Riggers, fitters and farm crews need to lift, drag or tension loads where there is no power and often little room. They need a hand-operated lever chain hoist that hangs from any anchor and is light enough to carry up a ladder. The user pulls the empty chain to length by hand, takes up the slack, then pumps the handle to raise or lower. If the handle is let go at any moment, the load must stay where it is. Lowering must be gradual, never a drop.

It works outdoors in rain and dirt, from -10 to 50 °C, for a few lifts a day. It must run on 6 x 18 mm grade 80 load chain to EN 818-7, which the maker already buys, with links up to 20.4 mm wide. Longer versions may differ in chain only.

The maker is a lifting-gear works. Hoists are put together by hand at benches, with no shimming or fitting of single hoists, and the budget allows few large dies.

| Target | Value |
|---|---|
| Yearly volume | 20,000 |
| Rated load | 800 kg (7.85 kN) |
| Proof load, no lasting deformation | 1.5 x rated |
| Hand force at rated load, middle of the grip | 250 N or less |
| Handle reach from its turning axis | 320 mm or less |
| Rise per full handle turn | 25 mm or more |
| Handle swing that still lifts | 45° or less |
| Sinking when the handle is let go | 3 mm or less |
| Shortest distance between hook seats | 340 mm or less |
| Hook travel, basic version | 250 mm or more |
| Ring or shackle bow that the hooks take and shut behind | 18 mm |
| Mass, basic version | 5 kg or less |
| Factory cost | 55 euros or less |

# The design

**What 800 kg asks of one hand**

The chain fixes the wheel that pulls it. Each pocket takes two links, 36 mm. With three pockets the standing links come within about 7 mm of the axis, which leaves no room for a drive shaft through the middle. Four pockets leave a 25 mm groove round a 17 mm bore, and wind in 144 mm a turn. The mean radius is 144 / 2π = 22.9 mm, so the load makes 7,850 N x 22.9 mm = 180 N m.

The longest handle allowed puts the hand about 275 mm out. At 250 N it gives 69 N m. With an efficiency of 0.8, the gearing must be at least 180 / (0.8 x 69) = 3.3 : 1. The rise per turn caps it at 144 / 25 = 5.8 : 1. I choose 4.4 : 1 and a handle of 283 mm, whose grip centre is at 238 mm. The hand force is then 180 / (4.4 x 0.8 x 0.238) = 215 N.

**Gearing that stays behind the chain**

One pair of 10 and 44 teeth at module 1.75 gives the ratio, but its wheel is 77 mm across and puts the handle 47 mm off the chain wheel. Instead the drive shaft runs through the hollow sheave to a 12-tooth pinion. This drives two 24-tooth wheels, one above and one below. Their 10-tooth pinions drive a 22-tooth gear on the sheave. Input and output share one axis, and the frame is 73 mm wide.

Each last mesh carries 180 N m / (2 x 19.25 mm) = 4.7 kN. At proof load the flanks of a 20 mm wide load gear would reach an estimated 2,800 MPa at the worst contact, against a limit of about 2,400, so it is 30 mm wide: 2,800 x √(20 / 30) = 2,290 MPa. The first gears would reach about 2,500 MPa at 11 mm, so they are 13 mm wide: 2,500 x √(11 / 13) = 2,300 MPa. The extra width costs 12 mm of depth and about 0.2 kg. Sheave, shaft and these gears are 16MnCr5, turned, cut and case hardened. The compound wheels are separate pieces, because a wheel in one piece with its pinion would stop the hob.

**Holding at any moment, lowering without a drop**

A ratchet straight on the sheave is cheap. With 24 teeth, though, the load could drop 144 / 24 = 6 mm, and lowering would go tooth by tooth. A brake on the fast shaft does better. A hub, two friction discs and a ratchet disc between them are clamped by a gear that screws along the shaft. The load's own torque tightens the screw. Turning the handle back eases it, and the load follows until it clamps again.

The thread is 14 mm with a lead of 10 mm in five starts. Its lead angle of 13.9° exceeds a thread friction angle of about 8.5°, so it doesn't jam shut. At friction 0.3, on the safe side of the lining's 0.35, one disc resists with 0.3 x 17.8 = 5.3 N mm per newton of clamp. The thread needs 6.45 x tan 22.4° = 2.7, which leaves a factor of 2. Holding 41 N m takes a clamp of about 5.1 kN, or 4.9 MPa on the discs.

The ratchet disc has 24 teeth on the shaft side of the gearing, so a tooth is worth 144 / 4.4 / 24 = 1.4 mm of load. Two pawls engage it. Discs are a hot-pressed, fibre-reinforced phenolic brake lining and run dry; ratchet and pawls are blanked and hardened.

For pulling empty chain, a spring holds the brake open and a stop cam limits the opening to 18°, or 0.5 mm, with new discs. The cam's twelve-point bore and the five thread starts let the assembler set it in 6° steps, with no fitting.

**A handle that works in a corner**

The 16-tooth gear on the brake screw is driven by a two-toothed pawl inside the handle. A knob rocks it to up, neutral or down, and a sprung plunger holds it. A stroke can lose one gear tooth (22.5°) and must then gain one ratchet tooth (15°). That makes 37.5° at worst, with 7.5° left for play.

**Plates, pressings and few dies**

A cast body would need its bearing seats bored in both halves and a large die. Two 4 mm plates in S355, pierced and reamed, do the same work 28 mm apart on four shouldered bolts. Covers and handle shells are drawn from 2 mm DC01, which asks for generous radii and holes pierced after drawing. A bearing plate is welded inside the gear cover, then its seats are bored. The inner handle shell has a collar rolled over inside the brake cover, so the handle turns on the cover and closes it.

Hooks and yokes are forged in 42CrMo4 with draft to one parting line. The same hook serves top and bottom, and each yoke is two equal halves, so three dies make all of them. The end stop is forged C45.

**Short headroom and a leaning body**

The top hook's yoke swings on a pin 50 mm above the shaft, right over the chain guide. Load and pin must line up, so the body leans by asin(22.9 / 49.9) + atan(6 / 49.5) = 34°. The yoke is free to 47°. The pin is 10 mm: its bending stress is 39 N m / 98 mm³ = 400 MPa at rated load and 600 at proof. An 8 mm pin would reach 1,170 MPa at proof, above its yield of at least 900.

**Weather and bought parts**

Frame plates and small pressings are zinc plated. Covers, handle, hooks and yokes are powder coated. The grip is NBR, and the handwheel and knob are chromed zinc castings. Chain, nuts, screws, rivets, clips, spacers and split pin are bought in standard sizes.

**Order of assembly**

1. Set bolts, guide, sheave, stripper and chain on the gear plate, and close with the brake plate.
2. Fit load gear, snap ring, compound pinions, shaft and wheels, with the wheels' timing marks in line, then the gear cover.
3. Hang the top hook and push its pin in.
4. Fit hub, discs, ratchet and pawls, then the brake cover with the inner handle shell already rolled in.
5. Add the spring, screw on the brake gear, set the cam, and lock with castle nut and split pin.
6. Fit the handle, the handwheel, the bottom hook and the end stop.

**Check against the brief**

- Volume: the processes suit 20,000 a year and nothing is fitted singly, but bench and tool times are still to be worked out.
- Rated load: the sums above cover gears, brake and hook pin. Hooks, yokes, chain pin and frame plates have yet to be calculated at 7.85 kN and at the proof load of 11.8 kN; a load trial is still to be made.
- Proof load: missed. The edges of the hook pin's holes may bed in slightly. These holes, and the end stop named below, need larger or harder bearing faces, to be worked out at 11.8 kN. The gear flanks, at 2,290 MPa in the last gears and 2,300 in the first, aren't shown to pass: the estimates lie only 4 to 5% under the limit, and only if the two wheels share the load and the teeth bear along their whole width. They must be reckoned with uneven sharing and the chain's largest radius, √(20.5² + 12²) = 23.8 mm, the gears widened if need be, and the flanks inspected after a trial at proof load. The gear cover is 57 mm deep at 51 mm width, and a trial draw must show whether it needs a second die.
- Hand force: met, 215 N on average and 215 x 23.8 / 22.9 = 223 N at the largest radius, against 250 N, if the efficiency of 0.8 is confirmed.
- Reach: met, 283 mm of 320.
- Rise: met, 144 / 4.4 = 32.7 mm, with 25 asked.
- Swing: 37.5° by geometry, which meets 45° if the play stays within 7.5°, to be measured on the first hoist.
- Sinking: met while lifting, 1.4 mm of the 3 allowed. While lowering it is met only with new discs: at most 1.9 mm, with the cam at its widest setting of 21°. Wear of 0.5 mm on each disc lets the brake open 36° further, which could make it 5.2 mm, so the cam must be set again as the discs wear, at the latest when the brake opens 30°, which is 32.7 x 30 / 360 = 2.7 mm. For this a fitter takes the handle off and puts the brake gear on another of the five thread starts, since the cam alone moves in 30° steps. A wear trial must show how often to measure that.
- Hook distance: met, about 285 mm of 340.
- Travel: met, about 0.3 m with 30 links, over the 0.25 m asked.
- Hook opening: met, about 24 mm past the open latch, which shuts behind a 20 mm bar; 18 is asked.
- Mass: met by estimate, 4.4 kg of 5, to be weighed again with the seals and bearing faces still to come.
- Cost: not costed; the 55 euros must be checked with piece prices before release. Pressed covers and handle, shared forgings and blanked ratchet parts serve it.
- Chain and weather: links of 20.4 mm enter the 21 mm pockets. Covers shed rain but nothing is sealed. Chain and NBR bear -10 to 50 °C; a grease must be chosen for it.

Known weak spots: oil on the discs can bring friction under 0.15, and then the load creeps, so the lining must be tested and kept dry. That takes seals round the brake, against grease from the shaft and rain past the handle, and a holding trial with wet discs; the seals may add some drag. The model below has neither the seals nor the larger or harder bearing faces that the proof load asks for. Both of these, the trials of wet discs and of wear, the trial at proof load and the trial draw hold up its release. During a lifting stroke the load strand can brush a lower frame bolt, which must be moved clear before release. The end stop carries the load if it is lowered to the chain's end, and would bed in slightly at proof load. The gear flanks don't suit endless running: at rated load they reach 2,300 / √1.5 = 1,880 MPa, over an endurance limit of about 1,500, so their life at a few lifts a day needs a calculation.

design.py (build123d, millimetres) builds the pieces and their assembly, and ends with product, the parts list, where each made piece names the folder of its shop programs. Its other words: bodies: what moves as one, the first standing still; joins: how the copies of a body hold; joints: a tree, each at 0 in the pose drawn; stops: copies that meet at the end of a range; couples: gears, screws, belts and cables; followers: pushed along until they touch; springs: their two ends; order: each copy with the way it comes from, and how far; show: about six seconds of the product at work; stands: false if it is held, hung or bolted down; mounted: what a wall, door or bench holds; carries: the load of its use; yearly: how many are made in a year; spec: the ratings, loads, sizes and flows of such a product. Part 1 of 2:

FILE: design.py
"""Ratchet lever chain hoist, 0.8 t. Pieces are drawn as seen from the handwheel: x right, y up, z along the shaft from the chain's plane."""
from functools import cache
from math import acos, asin, atan2, cos, degrees, hypot, pi, radians, sin, tan

from build123d import *


AXIS_HEIGHT, RATED_N, HAND_N = 366.4, 7850, 250

# Load chain 6 x 18, grade 80 (EN 818-7)
WIRE, PITCH, LINK_W, LINK_W_MAX = 6, 18, 19.5, 20.4  # the sheave's pockets take the widest link that the standard allows
LOAD_LINKS, TAIL_LINKS = 10, 19  # each side of the link in the sheave's top pocket: about 0.3 m of lift; a longer chain gives more
LOAD_X, LOAD_X_RUNNING, TAIL_X, STRAND_KNEE = -40, -44.2, 14.5, -32

# Frame. Outlines are corners (x, y, radius).
PLATE_IN, PLATE_T, COVER_T = 14, 4, 2
PLATE_OUT = PLATE_IN + PLATE_T
# The top hook hangs under the plates' apex, toward the tail. Under load the frame leans 34 degrees, which brings the load strand under
# the pin and clear of the lower stay bolt; lowering asks for 41 at most, and the yoke swings further than that.
HOOK_PIN_AT = (6, 49.5)
HOOK_PIN_D = 10
PLATE = [(36.5, 44, 7), (HOOK_PIN_AT[0], 62.5, 18), (-36.5, 44, 7), (-36.5, -44.5, 7), (0, -56.5, 50), (36.5, -44.5, 7)]
STAYS = [(x, y) for x in (-29, 29) for y in (-39, 39)]
STAY_D, STAY_THREAD, STAY_END, STAY_HOLE, LOCK_WASHER_T = 8, 6, 14, 6.2, 1.6
SHEAVE_BUSH, GEAR_BUSH = (25, 30, 1.5), (12, 16, 2)  # hardened, ground and greased: bore, seat, flange thickness
GROUND_PLAY, BUSH_PLAY, PRESS, LEAD_IN = 0.06, 0.1, 0.05, 0.35
GUIDE_R, GUIDE_T, GUIDE_HAT, GUIDE_ARC, GUIDE_FLARE, GUIDE_TAB = 28.5, 1.5, 6.5, 55, 14, 6
GUIDE_TAB_ANGLES = (45, 135)
STRIPPER_ANGLE, STRIPPER_T, STRIPPER_TAB_R, STRIPPER_TAB = -120, 4, 33, 8
BRAKE_COVER_PLAN = [(16, 47.5, 9), (-16, 47.5, 9), (-16, -47.5, 9), (16, -47.5, 9)]
BRAKE_COVER_D, BRAKE_COVER_H, BRAKE_COVER_HOLE, BRAKE_COVER_EDGE = 66, 18.7, 51.6, 6
GEAR_COVER_PLAN = [(25.5, 0, 120), (21.3, 51, 22.5), (-21.3, 51, 22.5), (-25.5, 0, 120), (-21.3, -51, 22.5), (21.3, -51, 22.5)]
GEAR_COVER_H, GEAR_COVER_EDGE, COVER_FOOT = 57, 10, 2
BEARING_PLATE = 12.8, 40.8  # half width, half length

# Sheave and gears, 4.4 : 1, greased; a gear is (module, teeth, shift, pressure angle, tip diameter)
POCKETS, POCKET_FLOOR, LINK_SEAT, SHEAVE_TURN = 4, 17.4, 20.5, 97.5
POCKET, POCKET_EDGE, NOSE_RELIEF = (PITCH + 2 * WIRE + 0.8, LINK_W_MAX + 0.6), 1, (10, 13, 20)  # relief: off the pocket's middle, its point from the axis, diameter
SHEAVE_D, SHEAVE_HALF, GROOVE_D, GROOVE_W, SHEAVE_BORE = 52, 12.2, 25, 7, 17
SPLINES, SPLINE_D, SPLINE_ROOT, SPLINE_CUTTER, SPLINE_BORE = 8, 23.7, 21.1, 6, 24
RING_SHAFT, RING_GROOVE, RING_T = 21, 20, 1.2  # snap ring DIN 471 21 x 1.2
PINION, WHEEL = (1.5, 12, 0.4, 20, 21.7), (1.5, 24, 0.35, 20, 39.8)
SMALL_GEAR, LOAD_GEAR = (1.75, 10, 0.25, 25, 21.4), (1.75, 22, -0.25, 25, 41)
CENTRES, BACKLASH, SLIP_FIT = SMALL_GEAR[0] * (SMALL_GEAR[1] + LOAD_GEAR[1]) / 2, 0.1, 0.1
LOAD_GEAR_Z, LOAD_GEAR_W, SHEAVE_BACK, SHEAVE_FRONT = -50.4, 30, -53.2, 18.2
WHEEL_Z, WHEEL_W, WHEEL_SEAT, WHEEL_BORE, TIMING_MARK = -66.8, 13, 17.5, 15.5, (13, 2.5, 0.6)  # mark: radius, diameter, depth
COMPOUND_TURN = 270 + 180 / SMALL_GEAR[1] - (SHEAVE_TURN - 90) * LOAD_GEAR[1] / SMALL_GEAR[1]  # timing
SHAFT_TURN = 90 + 180 / PINION[1] - (COMPOUND_TURN - 270) * WHEEL[1] / PINION[1]

# Pinion shaft and load brake
PINION_Z, PINION_W, SHAFT_NECK, SHAFT_LAND, SHAFT_END = -67.2, 13.6, 15, -39, 67.5
BRAKE_THREAD, BRAKE_LEAD, BRAKE_STARTS, BRAKE_FROM, END_THREAD = 14, 10, 5, 32.5, 8  # right-hand stub trapezoidal screw
THREAD_DEPTH, THREAD_TIP, THREAD_ANGLE, THREAD_CLEAR, THREAD_RELIEF = 1.1, 0.8, 30, 0.2, 11.6
HUB_Z, HUB_FLANGE, HUB_D, HUB_BOSS, HUB_PLAY, HUB_H = 18.6, 4, 46, 26, 0.4, 13.4
HUB_HEX, HUB_HEX_D, HUB_HEX_H, HUB_RECESS = 14.2, 16.7, 7.4, 21
DISC_D, DISC_T, RATCHET_T = 45, 2.5, 4.8
WEAR = DISC_T  # the brake still clamps with both discs worn to half; they are renewed at 0.5 each
RATCHET_Z = HUB_Z + HUB_FLANGE + DISC_T
RATCHET_TEETH, RATCHET_TIP, RATCHET_ROOT, RATCHET_TURN = 24, 26.5, 23, 68
PAWL_AT, PAWL_Z, PAWL_T, PAWL_PIN_D, PAWL_COLLAR, PAWL_SPIGOT, PAWL_TAIL = (-6, 36), 25.5, 4, 6, 12, 8, (5.2, 1.2)
PAWL = [(14.6, -14.65, 0.5), (17.1, -10.8, 1), (1.6, 9.4, 7), (-8.9, 3.2, 7), (-5.1, -7, 7), (9.6, -7.9, 5)]
CLIP_Z, CLIP_GROOVE, CLIP_T = PAWL_Z + PAWL_T + 0.3, 5, 0.7  # E-clip DIN 6799 5
PAWL_WIRE, PAWL_COIL_R, PAWL_COIL_TURNS, PAWL_ANCHOR, PAWL_HOOK = 0.8, 6.8, 4, (11, 1), (11.2, -2.5)
CHANGE_Z = RATCHET_Z + RATCHET_T + DISC_T
CHANGE_D, CHANGE_H, CHANGE_TEETH, CHANGE_TIP, CHANGE_ROOT, CHANGE_GAP = 46, 22, 16, 27, 23.7, 7
TEETH_Z, TEETH_W, RECESS_D, RECESS_H = 9.2, 7, HUB_BOSS + 0.5, WEAR
CAM_D, CAM_TOP, CAM_HEX, CAM_HEX_D, CAM_TAB_R, CAM_TAB_H, CAM_TAB_ANGLE = 17, 57.5, 10, 11.7, 11.7, 5, 40
CAM_Z = CHANGE_Z + CHANGE_H - WEAR - 0.3 - CAM_TAB_H
CAM_H, CAM_POCKET_H, CAM_POCKET_R, POCKET_CUTTER = CAM_TOP - CAM_Z, CHANGE_Z + CHANGE_H - CAM_Z + 0.8, CAM_TAB_R + 0.3, 4
CAM_TURN, FREE_ANGLE, LIMITER_ANGLE = SHAFT_TURN - 120, 18, 45  # the brake opens 0.5
FREE_SPRING = dict(wire=1.4, outer=20, active_coils=1.5, free_length=14.5, fitted_length=CHANGE_Z + RECESS_H - HUB_Z - HUB_HEX_H)
WASHER_T, SPLIT_PIN_Z, SPLIT_PIN_D = 1.6, 64.2, 2

# Handwheel
WHEEL_LOBES, LOBE_R, VALLEY_R, HANDWHEEL_H, RIM_T, FLOOR_T, DISH_R = 8, 33, 26.3, 15.5, 6, 2.5, (20, 22.5)
SCREW_CIRCLE, SCREW_START = 15, 90

# Lever: x runs along the arm, z from its back
LEVER_ANGLE, LEVER_Z, LEVER_H, LEVER_T, LEVER_EDGE, LEVER_BORE = 35.5, 38, 14, 2, 4, 46.4
LEVER_SIDE = [(0, 52.5, 10), (23, 27, 25), (105, 27, 150), (190, 14, 60), (279, 11.5, 10)]
LEVER_HEAD = (-48.5, 0, 35.5)
BEAD, BEAD_R = [(36, 20.5, 1.6), (104, 20.5, 1.6), (176, 9.6, -0.2)], 6  # x, y, height
EARS, POSTS, POST_D, BACK_END = [(0, -37.5), (0, 37.5)], [(80, -12), (80, 12)], 7.1, 94
SEAT_RISE, SEAT_RING, COLLAR_PLAY, COLLAR_RIM, COLLAR_BEND = 1.2, 28, 0.7, 27.7, 0.8  # the inner shell's collar
GRIP_X, GRIP_END, GRIP_WALL, GRIP_SCREW, GRIP_RIB_PITCH = 194, 283, 2.5, 212, 11.4
NAMEPLATE = [(65.5, 16, 0.5), (98, 16, 2), (113, 12.5, 0.5)]
NAMEPLATE_T, NAME_RIVETS = 0.5, [(x, s * y) for x, y in ((68.5, 13), (110, 10)) for s in (-1, 1)]
SELECTOR_X, SELECTOR_SWING, SELECTOR_SHAFT, SELECTOR_HEX = 41.5, 25.9, 8, 9
KNOB_D, KNOB_H, KNOB_TAIL, KNOB_GAP, KNOB_PIN_Z, KNOB_PIN_D = 13, 13, 27, 0.5, 5, 2.5
# Selector pawl and plunger are greased; the tail's flanks press on the plunger at 25 degrees or less
SELECTOR_PAWL = [(-8.5, 0, 8), (-10.2, 12.3, 3), (-13.1, 15.9, 1), (-13.1, 18.1, 1.2), (-9.0, 17.7, 1.2), (4, 7.8, 6), (9.8, 3.1, 9), (11, 1.55, 0.5), (10.3, 0, 1.5)]
PLUNGER_X, PLUNGER_D, PLUNGER_L, PLUNGER_NOSE, HOLDER_X, SPRING_SEAT = 52.01, 9.6, 24, 2, 55, 90
PLUNGER_SPRING = dict(wire=0.9, outer=9, active_coils=6, free_length=22.5, fitted_length=SPRING_SEAT - PLUNGER_X - PLUNGER_L)

# Hook, about the middle of its seat. Rows: x, y, heading, depth in the hook's plane, width across it.
SEAT_R, HOOK_NECK_Y = 22.75, 40.5
HOOK_NECK_D, HOOK_HEAD_Y, HOOK_HEAD_D, HOOK_HEAD_H, HEAD_CONE, NECK_FILLET = 12, 46.5, 17.5, 4.5, 0.5, 1
HOOK_ROWS = [(0, HOOK_NECK_Y, -90, 14.6, 14.6), (1.6, 33.5, -68, 13, 14.2), (6, 26.5, -50, 12, 14.5), (12.3, 20.5, -43, 10.5, 15.5),
             *[(SEAT_R * cos(radians(a)), SEAT_R * sin(radians(a)), a - 90, 9.5, w)
               for a, w in zip(range(40, -161, -20), (16, 16.5, 17, 17, 17, 17, 17, 16.5, 16, 15, 14))],
             (-24.8, -0.7, -241, 9.5, 12.5), (-29.3, 5.7, -233, 8.5, 10.5), (-33.7, 10.7, -226, 6.4, 9), (-35.9, 12.9, -224, 3.5, 5.8)]
RIB_CENTRE, RIB_R, RIB_T, RIB_START, RIB_ARC = (3, -0.5), 33.5, 9, 171, 278
LATCH_AT, LATCH_TURN, LATCH_OPEN, LUG_T, LATCH_SCREW = (-9.3, 33), -14.8, 70.2, 3, 3
LATCH_W, LATCH_T, LATCH_BEND, LATCH_WEB_X, LATCH_WEB = 14.5, 1, 0.5, -5.5, (2, -31)
LATCH_CHEEK = [(3.6, 3.8, 3.3), (3.6, -3.6, 3.3), (-2.6, -4.5, 0.8), (-2.6, -9, 2), (-1.8, -12, 2), (-1.8, -22, 6), (-3.2, -32.5, 0.4)]
LATCH_WIRE, LATCH_COIL_R, LATCH_COIL_TURNS, LATCH_LEG, LATCH_BRIDGE = 0.8, 3.6, 4, (-4.1, -20), (6.66, -3)

# Yokes, about their pins, and end stop, about its screw
DRAFT, YOKE_PLAY, YOKE_LIP, YOKE_SWING = 6, 0.5, 5.5, [-47.4, 71.1]
TOP_SHOULDER, TOP_YOKE_H, TOP_EAR_T, TOP_EAR_R, TOP_RIVET_D, TOP_RIVETS = 16.5, 12, 5, 5.3, 3.5, [(-15.5, 15), (15.5, 15)]
TOP_EYE_R = 12.3  # the eye round the hook pin clears the chain guide's crown by 1
BOTTOM_SHOULDER, BOTTOM_YOKE_H, BOTTOM_EAR_T, CLEVIS_IN, CLEVIS_OUT = -22.5, 14, 7, 3.5, 9.5
BOTTOM_RIVETS = [(x, y) for x in (-16.5, 16.5) for y in (-7.5, -21)]
CHAIN_PIN_D, CHAIN_PIN, STOP_PIN = 7, (17, 6, 28), (23.8, 5, 33.5)  # plain shank, thread, length
STOP_L, STOP_T, STOP_DROP, STOP_SLOT, STOP_SEAT, LOOP_T = 39, 15, 14.5, 7, 15.3, 7
LOOP = [(17, -10, 2), (28, -52.5, 3), (0, -60.5, 50)]
LOOP_WINDOW, FINGER_R, FINGERS = [(12, -15.5, 2), (19.5, -45.5, 1)], 5.5, [(-13, -43.5), (0, -45.5), (13, -43.5)]

THROUGH, DRILL_CONE = 60, 0.6
LOW = (Align.CENTER, Align.CENTER, Align.MIN)


def polar(r, angle):
    return r * cos(radians(angle)), r * sin(radians(angle))


def both_sides(corners, about="x"):
    """Corners and their mirror images, in one round."""
    k = 1 if about == "x" else 0
    return [*corners, *[tuple(-v if i == k else v for i, v in enumerate(c)) for c in corners[::-1] if c[k]]]


def outline(corners):
    """A face from corners (x, y, radius)."""
    with BuildSketch() as s:
        with BuildLine():
            FilletPolyline(*[c[:2] for c in corners], radius=[c[2] for c in corners], close=True)
        make_face()
    return s.face()


def plate(corners, t, holes=()):
    """A flat blank with round holes (x, y, d)."""
    with BuildPart() as p:
        with BuildSketch():
            add(outline(corners))
            for x, y, d in holes:
                with Locations((x, y)):
                    Circle(d / 2, mode=Mode.SUBTRACT)
        extrude(amount=t)
    return p.part


def turned(profile):
    """A solid about z from its half section (r, z)."""
    with BuildPart() as p:
        with BuildSketch(Plane.XZ):
            Polygon(*profile, align=None)
        revolve(axis=Axis.Z)
    return p.part


def ring(outer, bore, h):
    return turned([(bore / 2, 0), (outer / 2, 0), (outer / 2, h), (bore / 2, h)])


def hexagon(flats, z0, z1):
    with BuildPart() as p:
        with BuildSketch(Plane.XY.offset(z0)):
            RegularPolygon(flats / 2, 6, major_radius=False)
        extrude(amount=z1 - z0)
    return p.part


def drafted(corners, z0, z1, edge, angle=DRAFT):
    """A forged or cast pad that narrows from z0 to z1, where its edge is rounded."""
    way = 1 if z1 > z0 else -1
    with BuildPart() as p:
        extrude(Pos(0, 0, z0) * outline(corners), abs(z1 - z0), dir=(0, 0, way))
        draft(p.faces().sort_by(Axis.Z)[1:-1], Plane((0, 0, z0), z_dir=(0, 0, way)), angle)
        if edge:
            fillet(p.faces().sort_by(Axis((0, 0, 0), (0, 0, way)))[-1].edges(), edge)
    return p.part


def box_corners(half, y0, y1, r):
    return both_sides([(half, y0, r), (half, y1, r)], "y")


def toothed(gear, z0, width, backlash=BACKLASH):
    """An involute spur gear with a tooth on x and round roots."""
    m, z, shift, angle, tip_d = gear
    a = radians(angle)
    base, tip, root = m * z / 2 * cos(a), tip_d / 2, m * (z / 2 + shift - 1.25)
    half = lambda r: degrees((pi / 2 + 2 * shift * tan(a) - backlash / m) / z + tan(a) - a - tan(acos(base / r)) + acos(base / r))
    foot = max(base, root + 0.3 * m)
    flank = [(r, half(r)) for r in (foot + (tip - foot) * (k / 4) ** 1.5 for k in range(5))]
    with BuildPart() as p:
        with BuildSketch(Plane.XY.offset(z0)):
            with BuildLine():
                for turn in (k * 360 / z for k in range(z)):
                    up, down = ([polar(r, turn + s * h) for r, h in flank] for s in (-1, 1))
                    Spline(*up)
                    ThreePointArc(up[-1], polar(tip, turn), down[-1])
                    Spline(*down)
                    ThreePointArc(down[0], polar(root, turn + 180 / z), polar(foot, turn + 360 / z - flank[0][1]))
            make_face()
        extrude(amount=width)
    return p.part


def bent_wire(points, d, r):
    with BuildPart() as p:
        with BuildLine() as path:
            FilletPolyline(*points, radius=r) if len(points) > 2 else Line(*points)
        with BuildSketch(Plane(points[0], z_dir=Vector(points[1]) - Vector(points[0]))):
            Circle(d / 2)
        sweep(path=path.line)
    return p.part


def tangent(point, r, side):
    """Where a leg from point meets a coil of radius r about the origin."""
    return polar(r, degrees(atan2(point[1], point[0]) + side * acos(r / hypot(*point))))


# ---- Frame

FRAME_HOLES = [*[(*s, STAY_HOLE) for s in STAYS], (*HOOK_PIN_AT, HOOK_PIN_D + 0.1), (0, 0, SHEAVE_BUSH[1]),
               *[(*polar(GUIDE_R + GUIDE_T / 2, a), GUIDE_TAB + 1) for a in GUIDE_TAB_ANGLES]]
GEAR_SEATS = [(0, s * CENTRES, GEAR_BUSH[1]) for s in (-1, 1)]
PAWL_SEATS = [(s * PAWL_AT[0], s * PAWL_AT[1], PAWL_SPIGOT) for s in (-1, 1)]
SPRING_HOLES = [(s * (PAWL_AT[0] + PAWL_ANCHOR[0]), s * (PAWL_AT[1] + PAWL_ANCHOR[1]), 1.2) for s in (-1, 1)]
STRIPPER_SLOT = [polar(STRIPPER_TAB_R + s * STRIPPER_TAB / 2, STRIPPER_ANGLE) for s in (-1, 1)], STRIPPER_T + 0.2


def side_plate(holes):
    with BuildPart() as p:
        add(plate(PLATE, PLATE_T, FRAME_HOLES + holes))
        with BuildSketch(), Locations(polar(STRIPPER_TAB_R, STRIPPER_ANGLE)):
            SlotCenterToCenter(STRIPPER_TAB, STRIPPER_SLOT[1], rotation=STRIPPER_ANGLE)
        extrude(amount=PLATE_T, mode=Mode.SUBTRACT)
    return p.part


def make_gear_plate():
    return side_plate(GEAR_SEATS)


def make_brake_plate():
    return side_plate(PAWL_SEATS + SPRING_HOLES)


def make_stay_bolt():
    r, end = STAY_THREAD / 2, PLATE_IN + STAY_END
    return turned(both_sides([(0, end), (r - 0.8, end), (r, end - 0.8), (r, PLATE_IN), (STAY_D / 2, PLATE_IN)]))


BEARING_PLATE_PLAN = box_corners(BEARING_PLATE[0], -BEARING_PLATE[1], BEARING_PLATE[1], BEARING_PLATE[0] - 0.3)


def make_bearing_plate():  # carries the outer gear bushes inside the shut cover
    return plate(BEARING_PLATE_PLAN, PLATE_T, GEAR_SEATS)


def bush_profile(bore, seat, flange):
    r, h = (seat + PRESS) / 2, flange + PLATE_T - 0.1
    return [(bore / 2 + 0.3, 0), (r + 2, 0), (r + 2, flange), (r, flange), (r, h - 0.4), (r - 0.4, h), (bore / 2, h), (bore / 2, 0.3)]


def make_sheave_bush():
    return turned(bush_profile(*SHEAVE_BUSH))


def make_gear_bush():
    return turned(bush_profile(*GEAR_BUSH))


HOOK_PIN = both_sides([(0, PLATE_OUT - 0.2), (HOOK_PIN_D / 2 - 0.4, PLATE_OUT - 0.2), (HOOK_PIN_D / 2 - 0.02, PLATE_OUT - 0.6)])


def make_hook_pin():  # greased; it passes through both side plates and is shut in by the covers
    return turned(HOOK_PIN)


def guide_form(section, run_on=0):
    """A section (z, height over the flanges' underside, radius) swept over the sheave and out along both flared ends."""
    start = 90 - GUIDE_ARC
    face = Plane(polar(GUIDE_R, start), x_dir=(0, 0, 1), z_dir=polar(1, start + 90)) * outline(section)
    flare = Axis(polar(GUIDE_R + GUIDE_FLARE, start), (0, 0, 1))
    with BuildPart() as p:
        revolve(face, flare, GUIDE_ARC)
        if run_on:
            extrude(face.rotate(flare, GUIDE_ARC), run_on, dir=(1, 0, 0))
        mirror(about=Plane.YZ)
        revolve(face, Axis.Z, 2 * GUIDE_ARC)
    return p.part


def guide_skin(lift, half):
    """One face of the guide's hat section, from its rim to the crown."""
    wall = GROOVE_W / 2 + 0.7 + lift
    return [(half, lift, 0), (wall, lift, 3.2 - lift), (wall, GUIDE_HAT + lift, 3 + lift)]


def make_chain_guide():
    wide = PLATE_OUT - 0.3
    under, over = (both_sides(guide_skin(lift, wide), "y") for lift in (0, GUIDE_T))
    with BuildPart() as trim:
        Box(100, 100, 2 * PLATE_IN - 0.4)
        with Locations(*[(polar(GUIDE_R + GUIDE_T / 2, a)[0], 0) for a in GUIDE_TAB_ANGLES]):
            Box(GUIDE_TAB * sin(radians(GUIDE_TAB_ANGLES[0])) - 1, 100, 2 * wide)
    with BuildPart() as p:
        add(guide_form(under + over[::-1]))
        add(trim.part, mode=Mode.INTERSECT)
    return p.part


STRIPPER = both_sides([(GROOVE_D / 2 + 0.7, 2.9, 2), (SHEAVE_D / 2 + 1, 2.9, 0.8), (SHEAVE_D / 2 + 1, PLATE_IN - 0.2, 0.8),
                       (STRIPPER_TAB_R - STRIPPER_TAB / 2, PLATE_IN - 0.2, 0.2), (STRIPPER_TAB_R - STRIPPER_TAB / 2, PLATE_OUT - 0.3, 1),
                       (STRIPPER_TAB_R + STRIPPER_TAB / 2, PLATE_OUT - 0.3, 1), (STRIPPER_TAB_R + STRIPPER_TAB / 2, PLATE_IN - 0.2, 0.2),
                       (STRIPPER_TAB_R + STRIPPER_TAB / 2 + 2, PLATE_IN - 0.2, 0.8)])


def make_stripper():
    return plate(STRIPPER, STRIPPER_T)

@cache
def cover_form(kind, inset):
    """All that lies under the outer (inset 0) or inner (inset COVER_T) face of a drawn cover."""
    height, edge = (BRAKE_COVER_H, BRAKE_COVER_EDGE) if kind == "brake" else (GEAR_COVER_H, GEAR_COVER_EDGE)
    with BuildPart() as p:
        with Locations((0, 0, -10)):
            Box(160, 200, 10 + COVER_T - inset, align=LOW)
        with BuildSketch() as plan:
            add(outline(BRAKE_COVER_PLAN if kind == "brake" else GEAR_COVER_PLAN))
            if kind == "brake":
                Circle(BRAKE_COVER_D / 2)
                fillet([v for v in plan.vertices() if abs(hypot(v.X, v.Y) - BRAKE_COVER_D / 2) < 0.01 and abs(v.Y) > 1], 5)
            if inset:
                offset(amount=-inset)
        extrude(amount=height - inset)
        fillet(p.edges().group_by(Axis.Z)[-1], edge - inset)
        fillet(p.faces().filter_by(Plane.XY).sort_by(Axis.Z)[1].inner_wires()[0].edges(), COVER_FOOT + inset)
    return p.part

def cover_holes(kind):
    return [(*s, STAY_HOLE) for s in STAYS] + ([(0, 0, BRAKE_COVER_HOLE)] if kind == "brake" else [])


def cover(kind, rim):
    with BuildPart() as p:
        add(cover_form(kind, 0))
        add(cover_form(kind, COVER_T), mode=Mode.SUBTRACT)
        add(plate(rim, THROUGH, cover_holes(kind)), mode=Mode.INTERSECT)
    return p.part


def make_brake_cover():
    return cover("brake", PLATE)


def make_gear_cover():
    return cover("gear", [(-x, y, r) for x, y, r in PLATE])


# ---- Sheave and gears

JOURNAL_R, LAND_R, PIN_R = (SHEAVE_BUSH[0] - BUSH_PLAY) / 2, (SHEAVE_BORE - GROUND_PLAY) / 2, (GEAR_BUSH[0] - BUSH_PLAY) / 2
RING_Z = LOAD_GEAR_Z - 0.1 - RING_T
SPLINE_GROOVES = [polar((SPLINE_ROOT + SPLINE_CUTTER) / 2, k * 360 / SPLINES) for k in range(SPLINES)]


def pocket():
    """The seat of a flat link. Its walls stand square to the floor and cup the link's shoulders above their middle, so the pull can't
    lift it out; only beside the groove are the teeth eased, where the link's nose swings past."""
    off, point, d = NOSE_RELIEF
    with BuildPart() as p:
        with BuildSketch(Plane.YZ.offset(POCKET_FLOOR)):
            SlotOverall(*POCKET)
        extrude(amount=WIRE * 2)
        fillet(p.faces().sort_by(Axis.X)[0].edges(), POCKET_EDGE)
        with Locations(*[Pos(point, s * off) * Rot(0, 90, 0) for s in (-1, 1)]):
            add(turned([(0, 0), (d / 2, d / 2), (d / 2, d), (0, d)]))
    return p.part


def make_load_sheave():
    bore, rim, spigot, spline, seat = SHEAVE_BORE / 2, SHEAVE_D / 2, RING_SHAFT / 2, SPLINE_D / 2, LOAD_GEAR_Z + LOAD_GEAR_W
    groove = RING_Z - 0.05, RING_Z + RING_T + 0.05
    with BuildPart() as p:
        add(turned([(bore, SHEAVE_BACK + LEAD_IN), (bore + LEAD_IN, SHEAVE_BACK), (spigot, SHEAVE_BACK),
                    (spigot, groove[0]), (RING_GROOVE / 2, groove[0]), (RING_GROOVE / 2, groove[1]), (spline - LEAD_IN, groove[1]), (spline, groove[1] + LEAD_IN),
                    (spline, seat), (JOURNAL_R, seat + JOURNAL_R - spline), (JOURNAL_R, -SHEAVE_HALF), (rim, -SHEAVE_HALF),
                    (rim, -GROOVE_W / 2), (GROOVE_D / 2, -GROOVE_W / 2), (GROOVE_D / 2, GROOVE_W / 2), (rim, GROOVE_W / 2), (rim, SHEAVE_HALF),
                    (JOURNAL_R, SHEAVE_HALF), (JOURNAL_R, SHEAVE_FRONT - 0.6), (JOURNAL_R - 0.6, SHEAVE_FRONT), (bore, SHEAVE_FRONT)]))
        with BuildSketch(Plane.XY.offset(SHEAVE_BACK)), Locations(*SPLINE_GROOVES):
            Circle(SPLINE_CUTTER / 2)
        extrude(amount=seat - SHEAVE_BACK, mode=Mode.SUBTRACT)
        with PolarLocations(0, POCKETS):
            add(pocket(), mode=Mode.SUBTRACT)
    return p.part


def load_gear_bore():
    """Round splines, which leave a rim of 1.2 tooth heights and no sharp corner."""
    with BuildSketch() as s:
        Circle(SPLINE_BORE / 2)
        with Locations(*SPLINE_GROOVES):
            Circle((SPLINE_CUTTER - SLIP_FIT) / 2, mode=Mode.SUBTRACT)
        fillet([v for v in s.vertices() if min(hypot(v.X - x, v.Y - y) for x, y in SPLINE_GROOVES) < SPLINE_CUTTER / 2 and hypot(v.X, v.Y) > SPLINE_BORE / 2 - 0.01], 0.5)
    return s.face()


def make_load_gear():
    with BuildPart() as p:
        add(toothed(LOAD_GEAR, 0, LOAD_GEAR_W))
        extrude(load_gear_bore(), LOAD_GEAR_W, dir=(0, 0, 1), mode=Mode.SUBTRACT)
    return p.part


def wheel_bore():
    """It fits the compound pinion's own teeth, which are turned down there."""
    with BuildSketch() as s:
        add(toothed((*SMALL_GEAR[:4], WHEEL_SEAT + 2 * SLIP_FIT), 0, 1, BACKLASH - SLIP_FIT).faces().sort_by(Axis.Z)[0])
        Circle(WHEEL_BORE / 2)
    return s.face()


def make_compound_wheel():  # the two wheels go in with their timing marks in line across the pinion
    r, d, depth = TIMING_MARK
    with BuildPart() as p:
        add(toothed(WHEEL, 0, WHEEL_W))
        extrude(wheel_bore(), WHEEL_W, dir=(0, 0, 1), mode=Mode.SUBTRACT)
        with Locations((r, 0)):
            add(turned([(0, 0), (d / 2, 0), (d / 2, depth), (0, depth + DRILL_CONE * d / 2)]), mode=Mode.SUBTRACT)
    return p.part


SMALL_GEAR_Z = WHEEL_Z + WHEEL_W, -PLATE_OUT - GEAR_BUSH[2] - 0.2
GEAR_FLOOR = COVER_T - PLATE_OUT - GEAR_COVER_H
COMPOUND_ENDS = GEAR_FLOOR + 0.7, -PLATE_IN


def make_compound_pinion():
    back, front = COMPOUND_ENDS
    with BuildPart() as p:
        add(toothed(SMALL_GEAR, WHEEL_Z, SMALL_GEAR_Z[1] - WHEEL_Z))
        with Locations((0, 0, WHEEL_Z)):
            add(turned([(WHEEL_SEAT / 2 - 0.5, 0), (CENTRES, 0), (CENTRES, WHEEL_W), (WHEEL_SEAT / 2, WHEEL_W), (WHEEL_SEAT / 2, 0.5)]), mode=Mode.SUBTRACT)
        add(turned([(0, back), (PIN_R - 0.4, back), (PIN_R, back + 0.4), (PIN_R, front - 0.4), (PIN_R - 0.4, front), (0, front)]))
    return p.part


def brake_screw(outer, crest, z0, z1, turn=0):
    """The brake screw's core and ridges; a ridge, crest wide at radius outer, would cross z = 0 at the angle turn."""
    step, per_mm = 360 / BRAKE_STARTS, 360 / BRAKE_LEAD
    flank = [(outer - depth, (crest / 2 + depth * tan(radians(THREAD_ANGLE / 2))) * per_mm) for depth in (THREAD_DEPTH, THREAD_DEPTH / 2, 0)]
    with BuildSketch() as s:
        with BuildLine():
            for middle in (turn + z0 * per_mm + k * step for k in range(BRAKE_STARTS)):
                up, down = ([polar(r, middle + side * half) for r, half in flank] for side in (-1, 1))
                ThreePointArc(*up)
                ThreePointArc(up[-1], polar(outer, middle), down[-1])
                ThreePointArc(*down)
                ThreePointArc(down[0], polar(flank[0][0], middle + step / 2), polar(flank[0][0], middle + step - flank[0][1]))
        make_face()
    return Pos(0, 0, z0) * Solid.extrude_linear_with_rotation(s.face(), (0, 0, 0), (0, 0, z1 - z0), (z1 - z0) * per_mm)


SCREW_CREST = BRAKE_LEAD / BRAKE_STARTS - THREAD_TIP - 2 * THREAD_DEPTH * tan(radians(THREAD_ANGLE / 2))
CAM_HEX_END = CAM_TOP - 0.5


def make_pinion_shaft():
    neck, relief, end = SHAFT_NECK / 2, THREAD_RELIEF / 2, END_THREAD / 2
    with BuildPart() as p:
        add(brake_screw(BRAKE_THREAD / 2, SCREW_CREST, BRAKE_FROM, CAM_Z))
        add(turned([(0, PINION_Z), (neck, PINION_Z), (neck, SHAFT_LAND), (LAND_R, SHAFT_LAND), (LAND_R, HUB_Z - 0.2), (HUB_HEX_D / 2, HUB_Z),
                    (relief, HUB_Z), (relief, BRAKE_FROM), (0, BRAKE_FROM)]))
        add(turned([(0, CAM_Z), (end, CAM_Z), (end, SHAFT_END - 0.8), (end - 0.8, SHAFT_END), (1.75, SHAFT_END), (0, SHAFT_END - 1.75)]))
        add(toothed(PINION, PINION_Z, PINION_W))
        add(hexagon(HUB_HEX - SLIP_FIT, HUB_Z, HUB_Z + HUB_HEX_H))
        add(hexagon(CAM_HEX - SLIP_FIT, CAM_Z, CAM_HEX_END))
        with Locations(Pos(0, 0, SPLIT_PIN_Z) * Rot(90, 0, 0)):
            Hole(SPLIT_PIN_D / 2, THROUGH)
    return p.part


# ---- Brake

def make_brake_hub():
    boss, recess = (HUB_BOSS - HUB_PLAY) / 2, HUB_RECESS / 2
    with BuildPart() as p:
        add(turned([(0, 0), (HUB_D / 2, 0), (HUB_D / 2, HUB_FLANGE), (boss, HUB_FLANGE), (boss, HUB_H - 0.5), (boss - 0.5, HUB_H), (recess, HUB_H), (recess, HUB_HEX_H), (0, HUB_HEX_H)]))
        add(hexagon(HUB_HEX, 0, HUB_H), mode=Mode.SUBTRACT)
    return p.part


def make_friction_disc():
    return ring(DISC_D, HUB_BOSS + 0.2, DISC_T)


# The tooth faces lean so that the load draws the pawls in.
RATCHET = [(*polar(r, k * 360 / RATCHET_TEETH - lean), edge) for k in range(RATCHET_TEETH) for r, lean, edge in ((RATCHET_TIP, 1.5, 0.5), (RATCHET_ROOT, 0, 0.3))]


def make_ratchet_disc():
    return plate(RATCHET, RATCHET_T, [(0, 0, HUB_BOSS)])


def make_pawl():
    return plate(PAWL, PAWL_T, [(0, 0, PAWL_PIN_D + 0.2)])


def pawl_pin_profile(tail):
    """From the plate's outer face; tail is the end that is riveted over."""
    r, seat, clip = PAWL_PIN_D / 2, PAWL_Z - PLATE_OUT, CLIP_Z - PLATE_OUT
    return [*tail, (PAWL_SPIGOT / 2, 0), (PAWL_COLLAR / 2, 0), (PAWL_COLLAR / 2, seat), (r, seat), (r, clip), (CLIP_GROOVE / 2, clip),
            (CLIP_GROOVE / 2, clip + CLIP_T + 0.05), (r, clip + CLIP_T + 0.05), (r, clip + 2), (0, clip + 2)]


def make_pawl_pin():
    r, h = PAWL_TAIL
    return turned(pawl_pin_profile([(0, -PLATE_T - h), (r, -PLATE_T - h), (r, -PLATE_T), (PAWL_SPIGOT / 2, -PLATE_T)]))


PAWL_COIL_Z = 1.5, 1.5 + PAWL_COIL_TURNS * 0.9 + 0.6


def make_pawl_spring():
    low, high = PAWL_COIL_Z
    with BuildPart() as p:
        with Locations((0, 0, low - PAWL_WIRE / 2 - 0.02)):
            add(ring(2 * PAWL_COIL_R + PAWL_WIRE + 0.04, 2 * PAWL_COIL_R - PAWL_WIRE - 0.04, high - low + PAWL_WIRE + 0.04))
        add(bent_wire([(*PAWL_ANCHOR, -3), (*PAWL_ANCHOR, low), (*tangent(PAWL_ANCHOR, PAWL_COIL_R, 1), low)], PAWL_WIRE, 1.3))
        add(bent_wire([(*tangent(PAWL_HOOK, PAWL_COIL_R, -1), high), (*PAWL_HOOK, high), (*PAWL_HOOK, PAWL_Z - PLATE_OUT + PAWL_T)], PAWL_WIRE, 1.3))
    return p.part


def coil(spring):
    return ring(spring["outer"], spring["outer"] - 2 * spring["wire"], spring["fitted_length"])


def make_free_chain_spring():
    return coil(FREE_SPRING)


def sector(r, start, end):
    with BuildSketch() as s:
        with BuildLine():
            Polyline(polar(r, start), (0, 0), polar(r, end))
            CenterArc((0, 0), r, start, end - start)
        make_face()
    return s.face()


LIMITER_FACE = CAM_TURN - (LEVER_ANGLE - 90) - CAM_TAB_ANGLE / 2 - FREE_ANGLE
TRACK_R = CAM_POCKET_R - POCKET_CUTTER / 2
TRACK_START = degrees(asin(POCKET_CUTTER / 2 / TRACK_R))
TRACK_ARC = 360 - LIMITER_ANGLE - 2 * TRACK_START


def cam_pocket():
    """Room for the stop cam, with the limiter's face on x. The limiter only bounds how far the brake opens: the other way the cam is
    free for 250 degrees, more than both discs are thick."""
    with BuildSketch() as s:
        Circle(CAM_D / 2 + 0.3)
        with BuildLine(mode=Mode.PRIVATE) as track:
            CenterArc((0, 0), TRACK_R, TRACK_START, TRACK_ARC)
        SlotArc(track.wire(), POCKET_CUTTER)
        with Locations((TRACK_R - 1, POCKET_CUTTER / 2)):
            SlotCenterToCenter(2 * (CAM_POCKET_R - TRACK_R + 1), POCKET_CUTTER)
    return s.face()


HANDWHEEL_SCREWS = [polar(SCREW_CIRCLE, SCREW_START + k * 120) for k in range(3)]
SCREW_DEPTH, NUT_TURN = 10, SHAFT_TURN - (LEVER_ANGLE - 90) + CHANGE_Z * 360 / BRAKE_LEAD


def make_change_gear():
    boss = CHANGE_D / 2
    with BuildPart() as p:
        add(turned([(RECESS_D / 2, 0), (boss, 0), (boss, TEETH_Z), (CHANGE_TIP, TEETH_Z), (CHANGE_TIP, TEETH_Z + TEETH_W), (boss, TEETH_Z + TEETH_W),
                    (boss, CHANGE_H), (0, CHANGE_H), (0, RECESS_H), (RECESS_D / 2, RECESS_H)]))
        with BuildSketch(), PolarLocations(CHANGE_ROOT + 5, CHANGE_TEETH):
            RectangleRounded(10, CHANGE_GAP, 1.6)
        extrude(amount=CHANGE_H, mode=Mode.SUBTRACT)
        extrude(Pos(0, 0, CHANGE_H) * Rot(0, 0, LIMITER_FACE) * cam_pocket(), CAM_POCKET_H, dir=(0, 0, -1), mode=Mode.SUBTRACT)
        with Locations(*[(*s, CHANGE_H) for s in HANDWHEEL_SCREWS]):
            Hole(2, SCREW_DEPTH)
        add(brake_screw(BRAKE_THREAD / 2 + THREAD_CLEAR, THREAD_TIP, RECESS_H - 0.5, CHANGE_H - CAM_POCKET_H + 0.5, NUT_TURN), mode=Mode.SUBTRACT)
    return p.part


def cam_bore(z0, z1):
    """Twelve points, as in a socket; with the screw's five starts they set the free angle in steps of 6 degrees."""
    with BuildPart() as p:
        with BuildSketch(Plane.XY.offset(z0)), PolarLocations(0, 2, 0, 60):
            RegularPolygon(CAM_HEX / 2, 6, major_radius=False)
        extrude(amount=z1 - z0)
    return p.part


def make_stop_cam():
    with BuildPart() as p:
        with BuildSketch() as plan:
            Circle(CAM_D / 2)
            add(sector(CAM_TAB_R, -CAM_TAB_ANGLE / 2, CAM_TAB_ANGLE / 2))
            fillet([v for v in plan.vertices() if abs(v.Y) > 1], 0.5)
        extrude(amount=CAM_TAB_H, taper=0.6)
        with Locations((0, 0, CAM_TAB_H)):
            Cone(CAM_D / 2 - 0.1, CAM_D / 2 - 0.17, CAM_H - CAM_TAB_H, align=LOW)
        add(cam_bore(0, CAM_H), mode=Mode.SUBTRACT)
    return p.part


def handwheel_dish():
    bore = CAM_D / 2 + 0.3
    with BuildPart() as p:
        add(turned([(0, 0), (bore, 0), (bore + 0.1, FLOOR_T), (DISH_R[0] - 1, FLOOR_T), (DISH_R[0], FLOOR_T + 1), (DISH_R[1] - 1, HANDWHEEL_H - 1), (DISH_R[1], HANDWHEEL_H), (0, HANDWHEEL_H)]))
        with Locations(*HANDWHEEL_SCREWS):
            Cone(2.2, 2.3, FLOOR_T, align=LOW)
    return p.part


def make_handwheel():
    rim, step = HANDWHEEL_H - RIM_T, 180 / WHEEL_LOBES
    with BuildPart() as p:
        lobes = [(*polar(LOBE_R if k % 2 else VALLEY_R, k * step), 5 if k % 2 else 25) for k in range(2 * WHEEL_LOBES)]
        add(drafted(lobes, rim, HANDWHEEL_H, 2.5, 3))
        Cone(DISH_R[0] + FLOOR_T, DISH_R[0] + FLOOR_T + 1.2, rim, align=LOW)
        add(handwheel_dish(), mode=Mode.SUBTRACT)
    return p.part


# ---- Lever

LEVER = both_sides([LEVER_HEAD, *LEVER_SIDE])
SELECTOR_HOLE = (SELECTOR_X, 0, SELECTOR_SHAFT + 0.3)
LEVER_HOLES = [(0, 0, LEVER_BORE), SELECTOR_HOLE, *[(*e, 5.5) for e in EARS], *[(*s, POST_D - PRESS) for s in [*POSTS, (GRIP_SCREW, 0)]]]
BACK_HOLES = [SELECTOR_HOLE, *[(*e, POST_D - PRESS) for e in EARS], *[(*s, 5.5) for s in POSTS]]
LEVER_GAP = LEVER_H - 2 * LEVER_T
SELECTOR_PAWL_T, HOLDER_T, HOLDER_HOLE = LEVER_GAP - 0.6, LEVER_GAP - 0.3, POST_D + 0.3


@cache
def lever_form(inset, below=0):
    """All that lies under the lever's outer (inset 0) or inner (inset LEVER_T) face, with a stiffening bead along each edge."""
    with BuildPart() as p:
        with BuildSketch(Plane.XY.offset(-below)):
            add(outline(LEVER))
            if inset:
                offset(amount=-inset)
        extrude(amount=LEVER_H + below - inset)
        fillet(p.edges().group_by(Axis.Z)[-1], LEVER_EDGE - inset)
        for side in (-1, 1):
            line = [(x, side * y, LEVER_H + rise - BEAD_R) for x, y, rise in BEAD]
            add(bent_wire(line, 2 * (BEAD_R - inset), 140))
            with Locations(Plane(line[0], z_dir=(-1, 0, 0))):
                Sphere(BEAD_R - inset, arc_size1=0, align=LOW)
    return p.part


def make_lever():
    with BuildPart() as p:
        add(lever_form(0))
        add(lever_form(LEVER_T), mode=Mode.SUBTRACT)
        for x, y, d in [*LEVER_HOLES, *[(*r, 2.1) for r in NAME_RIVETS]]:
            with Locations((x, y, LEVER_H)):
                Hole(d / 2, LEVER_T + 1)
    return p.part


LEVER_BACK = both_sides([(-45.2, 0, 33.1), (0, 49, 7.6), (21.9, 24.6, 27.4), (BACK_END, 24.6, 8)])


COLLAR_FLANK = LEVER_T + SEAT_RISE + COVER_T + COLLAR_PLAY


def collar_skin(lift):
    """Corners of the inner shell's inner (lift 0) or outer (lift LEVER_T) face, from its flat over the seat ring into the collar."""
    shift = lift * tan(radians(15))
    ramp = SEAT_RISE / tan(radians(30))
    return [(SEAT_RING + ramp + 2, lift, 0), (SEAT_RING + ramp + shift, lift, 3 - lift), (SEAT_RING + shift, SEAT_RISE + lift, 1 + lift),
            (LEVER_BORE / 2 + lift, SEAT_RISE + lift, COLLAR_BEND + LEVER_T - lift)]


def inner_shell(end):
    """z runs toward the brake cover; end: the corners that close the collar, from its bore to its outside."""
    with BuildPart() as p:
        add(plate(LEVER_BACK, LEVER_T, [*BACK_HOLES, (0, 0, 2 * collar_skin(0)[0][0])]))
        revolve(Plane.XZ * outline([*collar_skin(0), *end, *collar_skin(LEVER_T)[::-1]]), Axis.Z)
    return p.part

def make_lever_back():  # its collar is rolled over inside the brake cover: it turns there, takes the lever's side load and shuts the brake in
    bore = LEVER_BORE / 2
    return inner_shell([(bore, COLLAR_FLANK + LEVER_T, COLLAR_BEND + LEVER_T), (COLLAR_RIM, COLLAR_FLANK + LEVER_T, 0), (COLLAR_RIM, COLLAR_FLANK, 0), (bore + LEVER_T, COLLAR_FLANK, COLLAR_BEND)])


def grip_section(x, grow, r):
    """The outline that stands off the lever's handle by grow."""
    (x0, y0, _), (x1, y1, _) = LEVER_SIDE[-2:]
    with BuildSketch(Plane((x, 0, LEVER_H / 2), x_dir=(0, 1, 0), z_dir=(1, 0, 0))) as s:
        RectangleRounded(2 * (y0 + (y1 - y0) * (x - x0) / (x1 - x0) + grow), LEVER_H + 2 * grow, r)
    return s.sketch.face()


def grip_block(x0, x1, grow, r):
    return Solid.make_loft([grip_section(x, grow, r).outer_wire() for x in (x0, x1)], ruled=True)


def grip_core(start=GRIP_X):  # the size that the grip has on the lever, without stretch
    return grip_block(start, LEVER_SIDE[-1][0] + 0.5, 0, 0.3)

def make_grip():
    ribs = [GRIP_X + 14 + k * GRIP_RIB_PITCH for k in range(6)]
    with BuildPart() as p:
        add(grip_block(GRIP_X, GRIP_END, GRIP_WALL, 4))
        for x0, x1 in ((GRIP_X, GRIP_X + 4.5), (GRIP_END - 6.5, GRIP_END)):
            collar = grip_block(x0, x1, GRIP_WALL + 1.3, 5)
            add(collar.fillet(1, collar.edges().group_by(Axis.X)[0] + collar.edges().group_by(Axis.X)[-1]))
        for x in ribs:
            add(grip_block(x - 0.9, x + 0.9, GRIP_WALL + 0.6, 4.6))
        rows = [(x - GRIP_RIB_PITCH / 2, 4 * k) for x in [*ribs, ribs[-1] + GRIP_RIB_PITCH] for k in range(-2, 3)]
        with Locations(*[(x + (x < ribs[0]), y, z) for x, y in rows if hypot(x - GRIP_SCREW, y) > 5 for z in (-GRIP_WALL, LEVER_H + GRIP_WALL)]):
            Box(6.5, 1.6, 1.2, mode=Mode.SUBTRACT)
        add(grip_core(), mode=Mode.SUBTRACT)
        with Locations((GRIP_SCREW, 0, LEVER_H + GRIP_WALL + 1)):
            Hole(3.6, GRIP_WALL + 2)  # the screw's head seats on steel and pegs the grip
    return p.part


def make_nameplate():
    return plate(both_sides(NAMEPLATE), NAMEPLATE_T, [(*r, 2.1) for r in NAME_RIVETS])


KNOB_BORE_H, KNOB_TAIL_Z = 10.5, 2


def selector_cores():
    with BuildPart() as p:
        Cone(SELECTOR_SHAFT / 2 + 0.2, SELECTOR_SHAFT / 2 + 0.03, KNOB_BORE_H, align=LOW)
        add(drafted(both_sides([(15, 1.3, 1), (KNOB_TAIL - 2.3, 2.1, 1.2)]), 0, KNOB_H - 4, 0.5, 2))
    return p.part


def selector_casting():
    with BuildPart() as p:
        add(turned([(0, 0), (KNOB_D / 2 + 0.2, 0), (KNOB_D / 2 + 0.3, KNOB_TAIL_Z), (KNOB_D / 2, KNOB_H), (0, KNOB_H)]))
        fillet(p.edges().sort_by(Axis.Z)[-1], 0.6)
        add(drafted(both_sides([(4.5, 2.6, 1), (12, 2.6, 20), (KNOB_TAIL, 4.3, 1.8)]), KNOB_TAIL_Z, KNOB_H - 0.3, 0.5, 1.5))
        add(selector_cores(), mode=Mode.SUBTRACT)
    return p.part


def make_selector():
    with BuildPart() as p:
        add(selector_casting())
        with Locations(Pos(0, 0, KNOB_PIN_Z) * Rot(90, 0, 0)):
            Hole(KNOB_PIN_D / 2, THROUGH)
    return p.part


SELECTOR_PIN_Z = LEVER_H + KNOB_GAP + KNOB_PIN_Z
SELECTOR_HEX_Z, SELECTOR_END = (LEVER_T + 0.2, LEVER_H - LEVER_T - 0.2), LEVER_H + KNOB_BORE_H - 0.5


SELECTOR_SHAFT_ENDS = [(0, 0), (SELECTOR_SHAFT / 2 - 0.3, 0), (SELECTOR_SHAFT / 2, 0.3),
                       (SELECTOR_SHAFT / 2, SELECTOR_END - 0.5), (SELECTOR_SHAFT / 2 - 0.5, SELECTOR_END), (0, SELECTOR_END)]


def make_selector_shaft():
    with BuildPart() as p:
        add(turned(SELECTOR_SHAFT_ENDS))
        add(hexagon(SELECTOR_HEX - 2 * SLIP_FIT, *SELECTOR_HEX_Z))
        with Locations(Pos(0, 0, SELECTOR_PIN_Z) * Rot(90, 0, 0)):
            Hole(KNOB_PIN_D / 2, THROUGH)
    return p.part


def make_selector_pawl():
    with BuildPart() as p:
        add(plate(both_sides(SELECTOR_PAWL), SELECTOR_PAWL_T))
        add(hexagon(SELECTOR_HEX, 0, LEVER_GAP), mode=Mode.SUBTRACT)
    return p.part


PLUNGER_BODY = [(PLUNGER_NOSE, PLUNGER_NOSE + 0.3), (PLUNGER_D / 2, 4.3), (PLUNGER_D / 2, PLUNGER_L), (3.3, PLUNGER_L), (3.3, PLUNGER_L + 3), (2.8, PLUNGER_L + 3.5), (0, PLUNGER_L + 3.5)]


def make_plunger():
    with BuildPart() as p:
        add(turned([(0, 0), (PLUNGER_NOSE, 0), *PLUNGER_BODY]))
        fillet(p.edges().filter_by(GeomType.CIRCLE).sort_by(Axis.Z)[0], PLUNGER_NOSE - 0.01)
    return p.part


def make_plunger_spring():
    return coil(PLUNGER_SPRING)


def holder_outline():
    slot, (x, y) = PLUNGER_D / 2 + 0.1, POSTS[1]
    return both_sides([(SPRING_SEAT, slot, 0.3), (HOLDER_X, slot, 0.5), (HOLDER_X, slot + 3.5, 1), (x - 6, slot + 3.5, 1.5), (x - 6, y + 6, 5), (SPRING_SEAT + 3.5, y + 6, 10)])


def make_spring_holder():
    return plate(holder_outline(), HOLDER_T, [(*s, HOLDER_HOLE) for s in POSTS])


# ---- Hooks, yokes, end stop

@cache
def hook_body():
    with BuildPart() as p:
        for x, y, heading, depth, width in HOOK_ROWS:
            with BuildSketch(Plane((x, y), x_dir=polar(1, heading + 90), z_dir=polar(1, heading))):
                Ellipse(depth / 2, width / 2)
        loft()
        with BuildPart():
            start = Plane((*RIB_CENTRE, 0), x_dir=polar(1, RIB_START), z_dir=polar(1, RIB_START - 90))
            with BuildSketch(start):
                add(outline(both_sides([(SEAT_R - 4, RIB_T / 2 + 0.3, 0), (RIB_R - 0.5, RIB_T / 2 - 0.5, 2), (RIB_R, 0, 0)])))
            revolve(axis=Axis((*RIB_CENTRE, 0), (0, 0, 1)), revolution_arc=RIB_ARC)
            Hole(SEAT_R + 1, THROUGH)
            with BuildSketch(Plane(start.origin, x_dir=-start.z_dir, z_dir=start.x_dir)):  # the rib runs out toward the tip
                Polygon(*both_sides([(0.5, 0), (14, 6), (-1, 6)]), align=None)
            extrude(amount=RIB_R + 1, mode=Mode.SUBTRACT)
        x, y = LATCH_AT
        lug = drafted([(x - 3.8, y - 3.8, 3.7), (x + 11, y - 3.8, 2), (x + 11, y + 3.8, 2), (x - 3.8, y + 3.8, 3.7)], 0, LUG_T / 2, 0.6)
        add([lug, lug.mirror(Plane.XY)])
    return p.part


def make_hook():
    neck, head, top = HOOK_NECK_D / 2, HOOK_HEAD_D / 2, HOOK_HEAD_Y + HOOK_HEAD_H
    with BuildPart() as p:
        revolve(outline([(0, HOOK_NECK_Y - 1, 0), (neck, HOOK_NECK_Y - 1, 0), (neck + NECK_FILLET + 0.1, HOOK_NECK_Y, 0), (neck, HOOK_NECK_Y, NECK_FILLET),
                         (neck, HOOK_HEAD_Y - HEAD_CONE, NECK_FILLET), (head, HOOK_HEAD_Y, 0), (head, top - 1, 0), (head - 1, top, 0), (0, top, 0)]), Axis.Y)
        add(hook_body())
        with Locations(LATCH_AT):
            Hole(LATCH_SCREW / 2 + 0.1, THROUGH)
    return p.part


def make_latch():
    top, end = LATCH_WEB
    inner = LATCH_WEB_X + LATCH_T + LATCH_BEND
    with BuildPart() as p:
        with BuildSketch(Plane.XZ.offset(-top)):
            add(outline(both_sides([(LATCH_WEB_X, LATCH_W / 2, LATCH_T + LATCH_BEND), (inner + 0.1, LATCH_W / 2, 0), (inner + 0.1, LATCH_W / 2 - LATCH_T, 0),
                                    (LATCH_WEB_X + LATCH_T, LATCH_W / 2 - LATCH_T, LATCH_BEND)])))
        extrude(amount=top - end)
        with Locations((0, 0, LATCH_W / 2 - LATCH_T), (0, 0, -LATCH_W / 2)):
            add(plate([(inner, top, 0), *LATCH_CHEEK, (inner, end - 1, 0)], LATCH_T, [(0, 0, LATCH_SCREW + 0.2)]))
    return p.part


LATCH_COIL_Z = LUG_T / 2 + 0.6, LUG_T / 2 + 0.6 + (LATCH_COIL_TURNS + 0.35) * (LATCH_WIRE + 0.01)


def make_latch_spring():  # its legs press on the latch, its bridge on the hook
    inner, outer = LATCH_COIL_Z
    root = tangent(LATCH_BRIDGE, LATCH_COIL_R, 1)
    with BuildPart() as p:
        with Locations((0, 0, inner - LATCH_WIRE / 2 - 0.02)):
            add(ring(2 * LATCH_COIL_R + LATCH_WIRE + 0.04, 2 * LATCH_COIL_R - LATCH_WIRE - 0.04, outer - inner + LATCH_WIRE + 0.04))
        add(bent_wire([(*LATCH_LEG, outer), (*tangent(LATCH_LEG, LATCH_COIL_R, -1), outer)], LATCH_WIRE, 1))
        mirror(about=Plane.XY)
        add(bent_wire([(*root, inner), (*LATCH_BRIDGE, inner), (*LATCH_BRIDGE, -inner), (*root, -inner)], LATCH_WIRE, 1.5 * LATCH_WIRE))
    return p.part


def swivel_room(shoulder, way):
    """The room for a hook's neck and head, which bears at y = shoulder; the hook leaves toward way."""
    neck, head = HOOK_NECK_D / 2 + YOKE_PLAY, HOOK_HEAD_D / 2 + YOKE_PLAY
    slope = HEAD_CONE / (HOOK_HEAD_D - HOOK_NECK_D) * 2
    room = turned([(0, YOKE_LIP + 1), (neck, YOKE_LIP + 1), (neck, HEAD_CONE + 0.3), (HOOK_NECK_D / 2 + NECK_FILLET, HEAD_CONE - slope * NECK_FILLET),
                   (head, -slope * YOKE_PLAY), (head, -HOOK_HEAD_H - 0.6), (0, -HOOK_HEAD_H - 1.9)])
    return Pos(0, shoulder) * Rot(-90 * way, 0, 0) * room


def top_yoke_forging():
    with BuildPart() as p:
        x, y = TOP_RIVETS[1]
        add(drafted(both_sides([(TOP_EYE_R, -TOP_EYE_R, TOP_EYE_R - 0.1), (TOP_EYE_R, TOP_SHOULDER + YOKE_LIP, 3)], "y"), 0, TOP_YOKE_H, 1.5))
        add(drafted(box_corners(x + TOP_EAR_R, y - TOP_EAR_R, y + TOP_EAR_R, TOP_EAR_R - 0.1), 0, TOP_EAR_T, 1))
        add(swivel_room(TOP_SHOULDER, 1), mode=Mode.SUBTRACT)
    return p.part
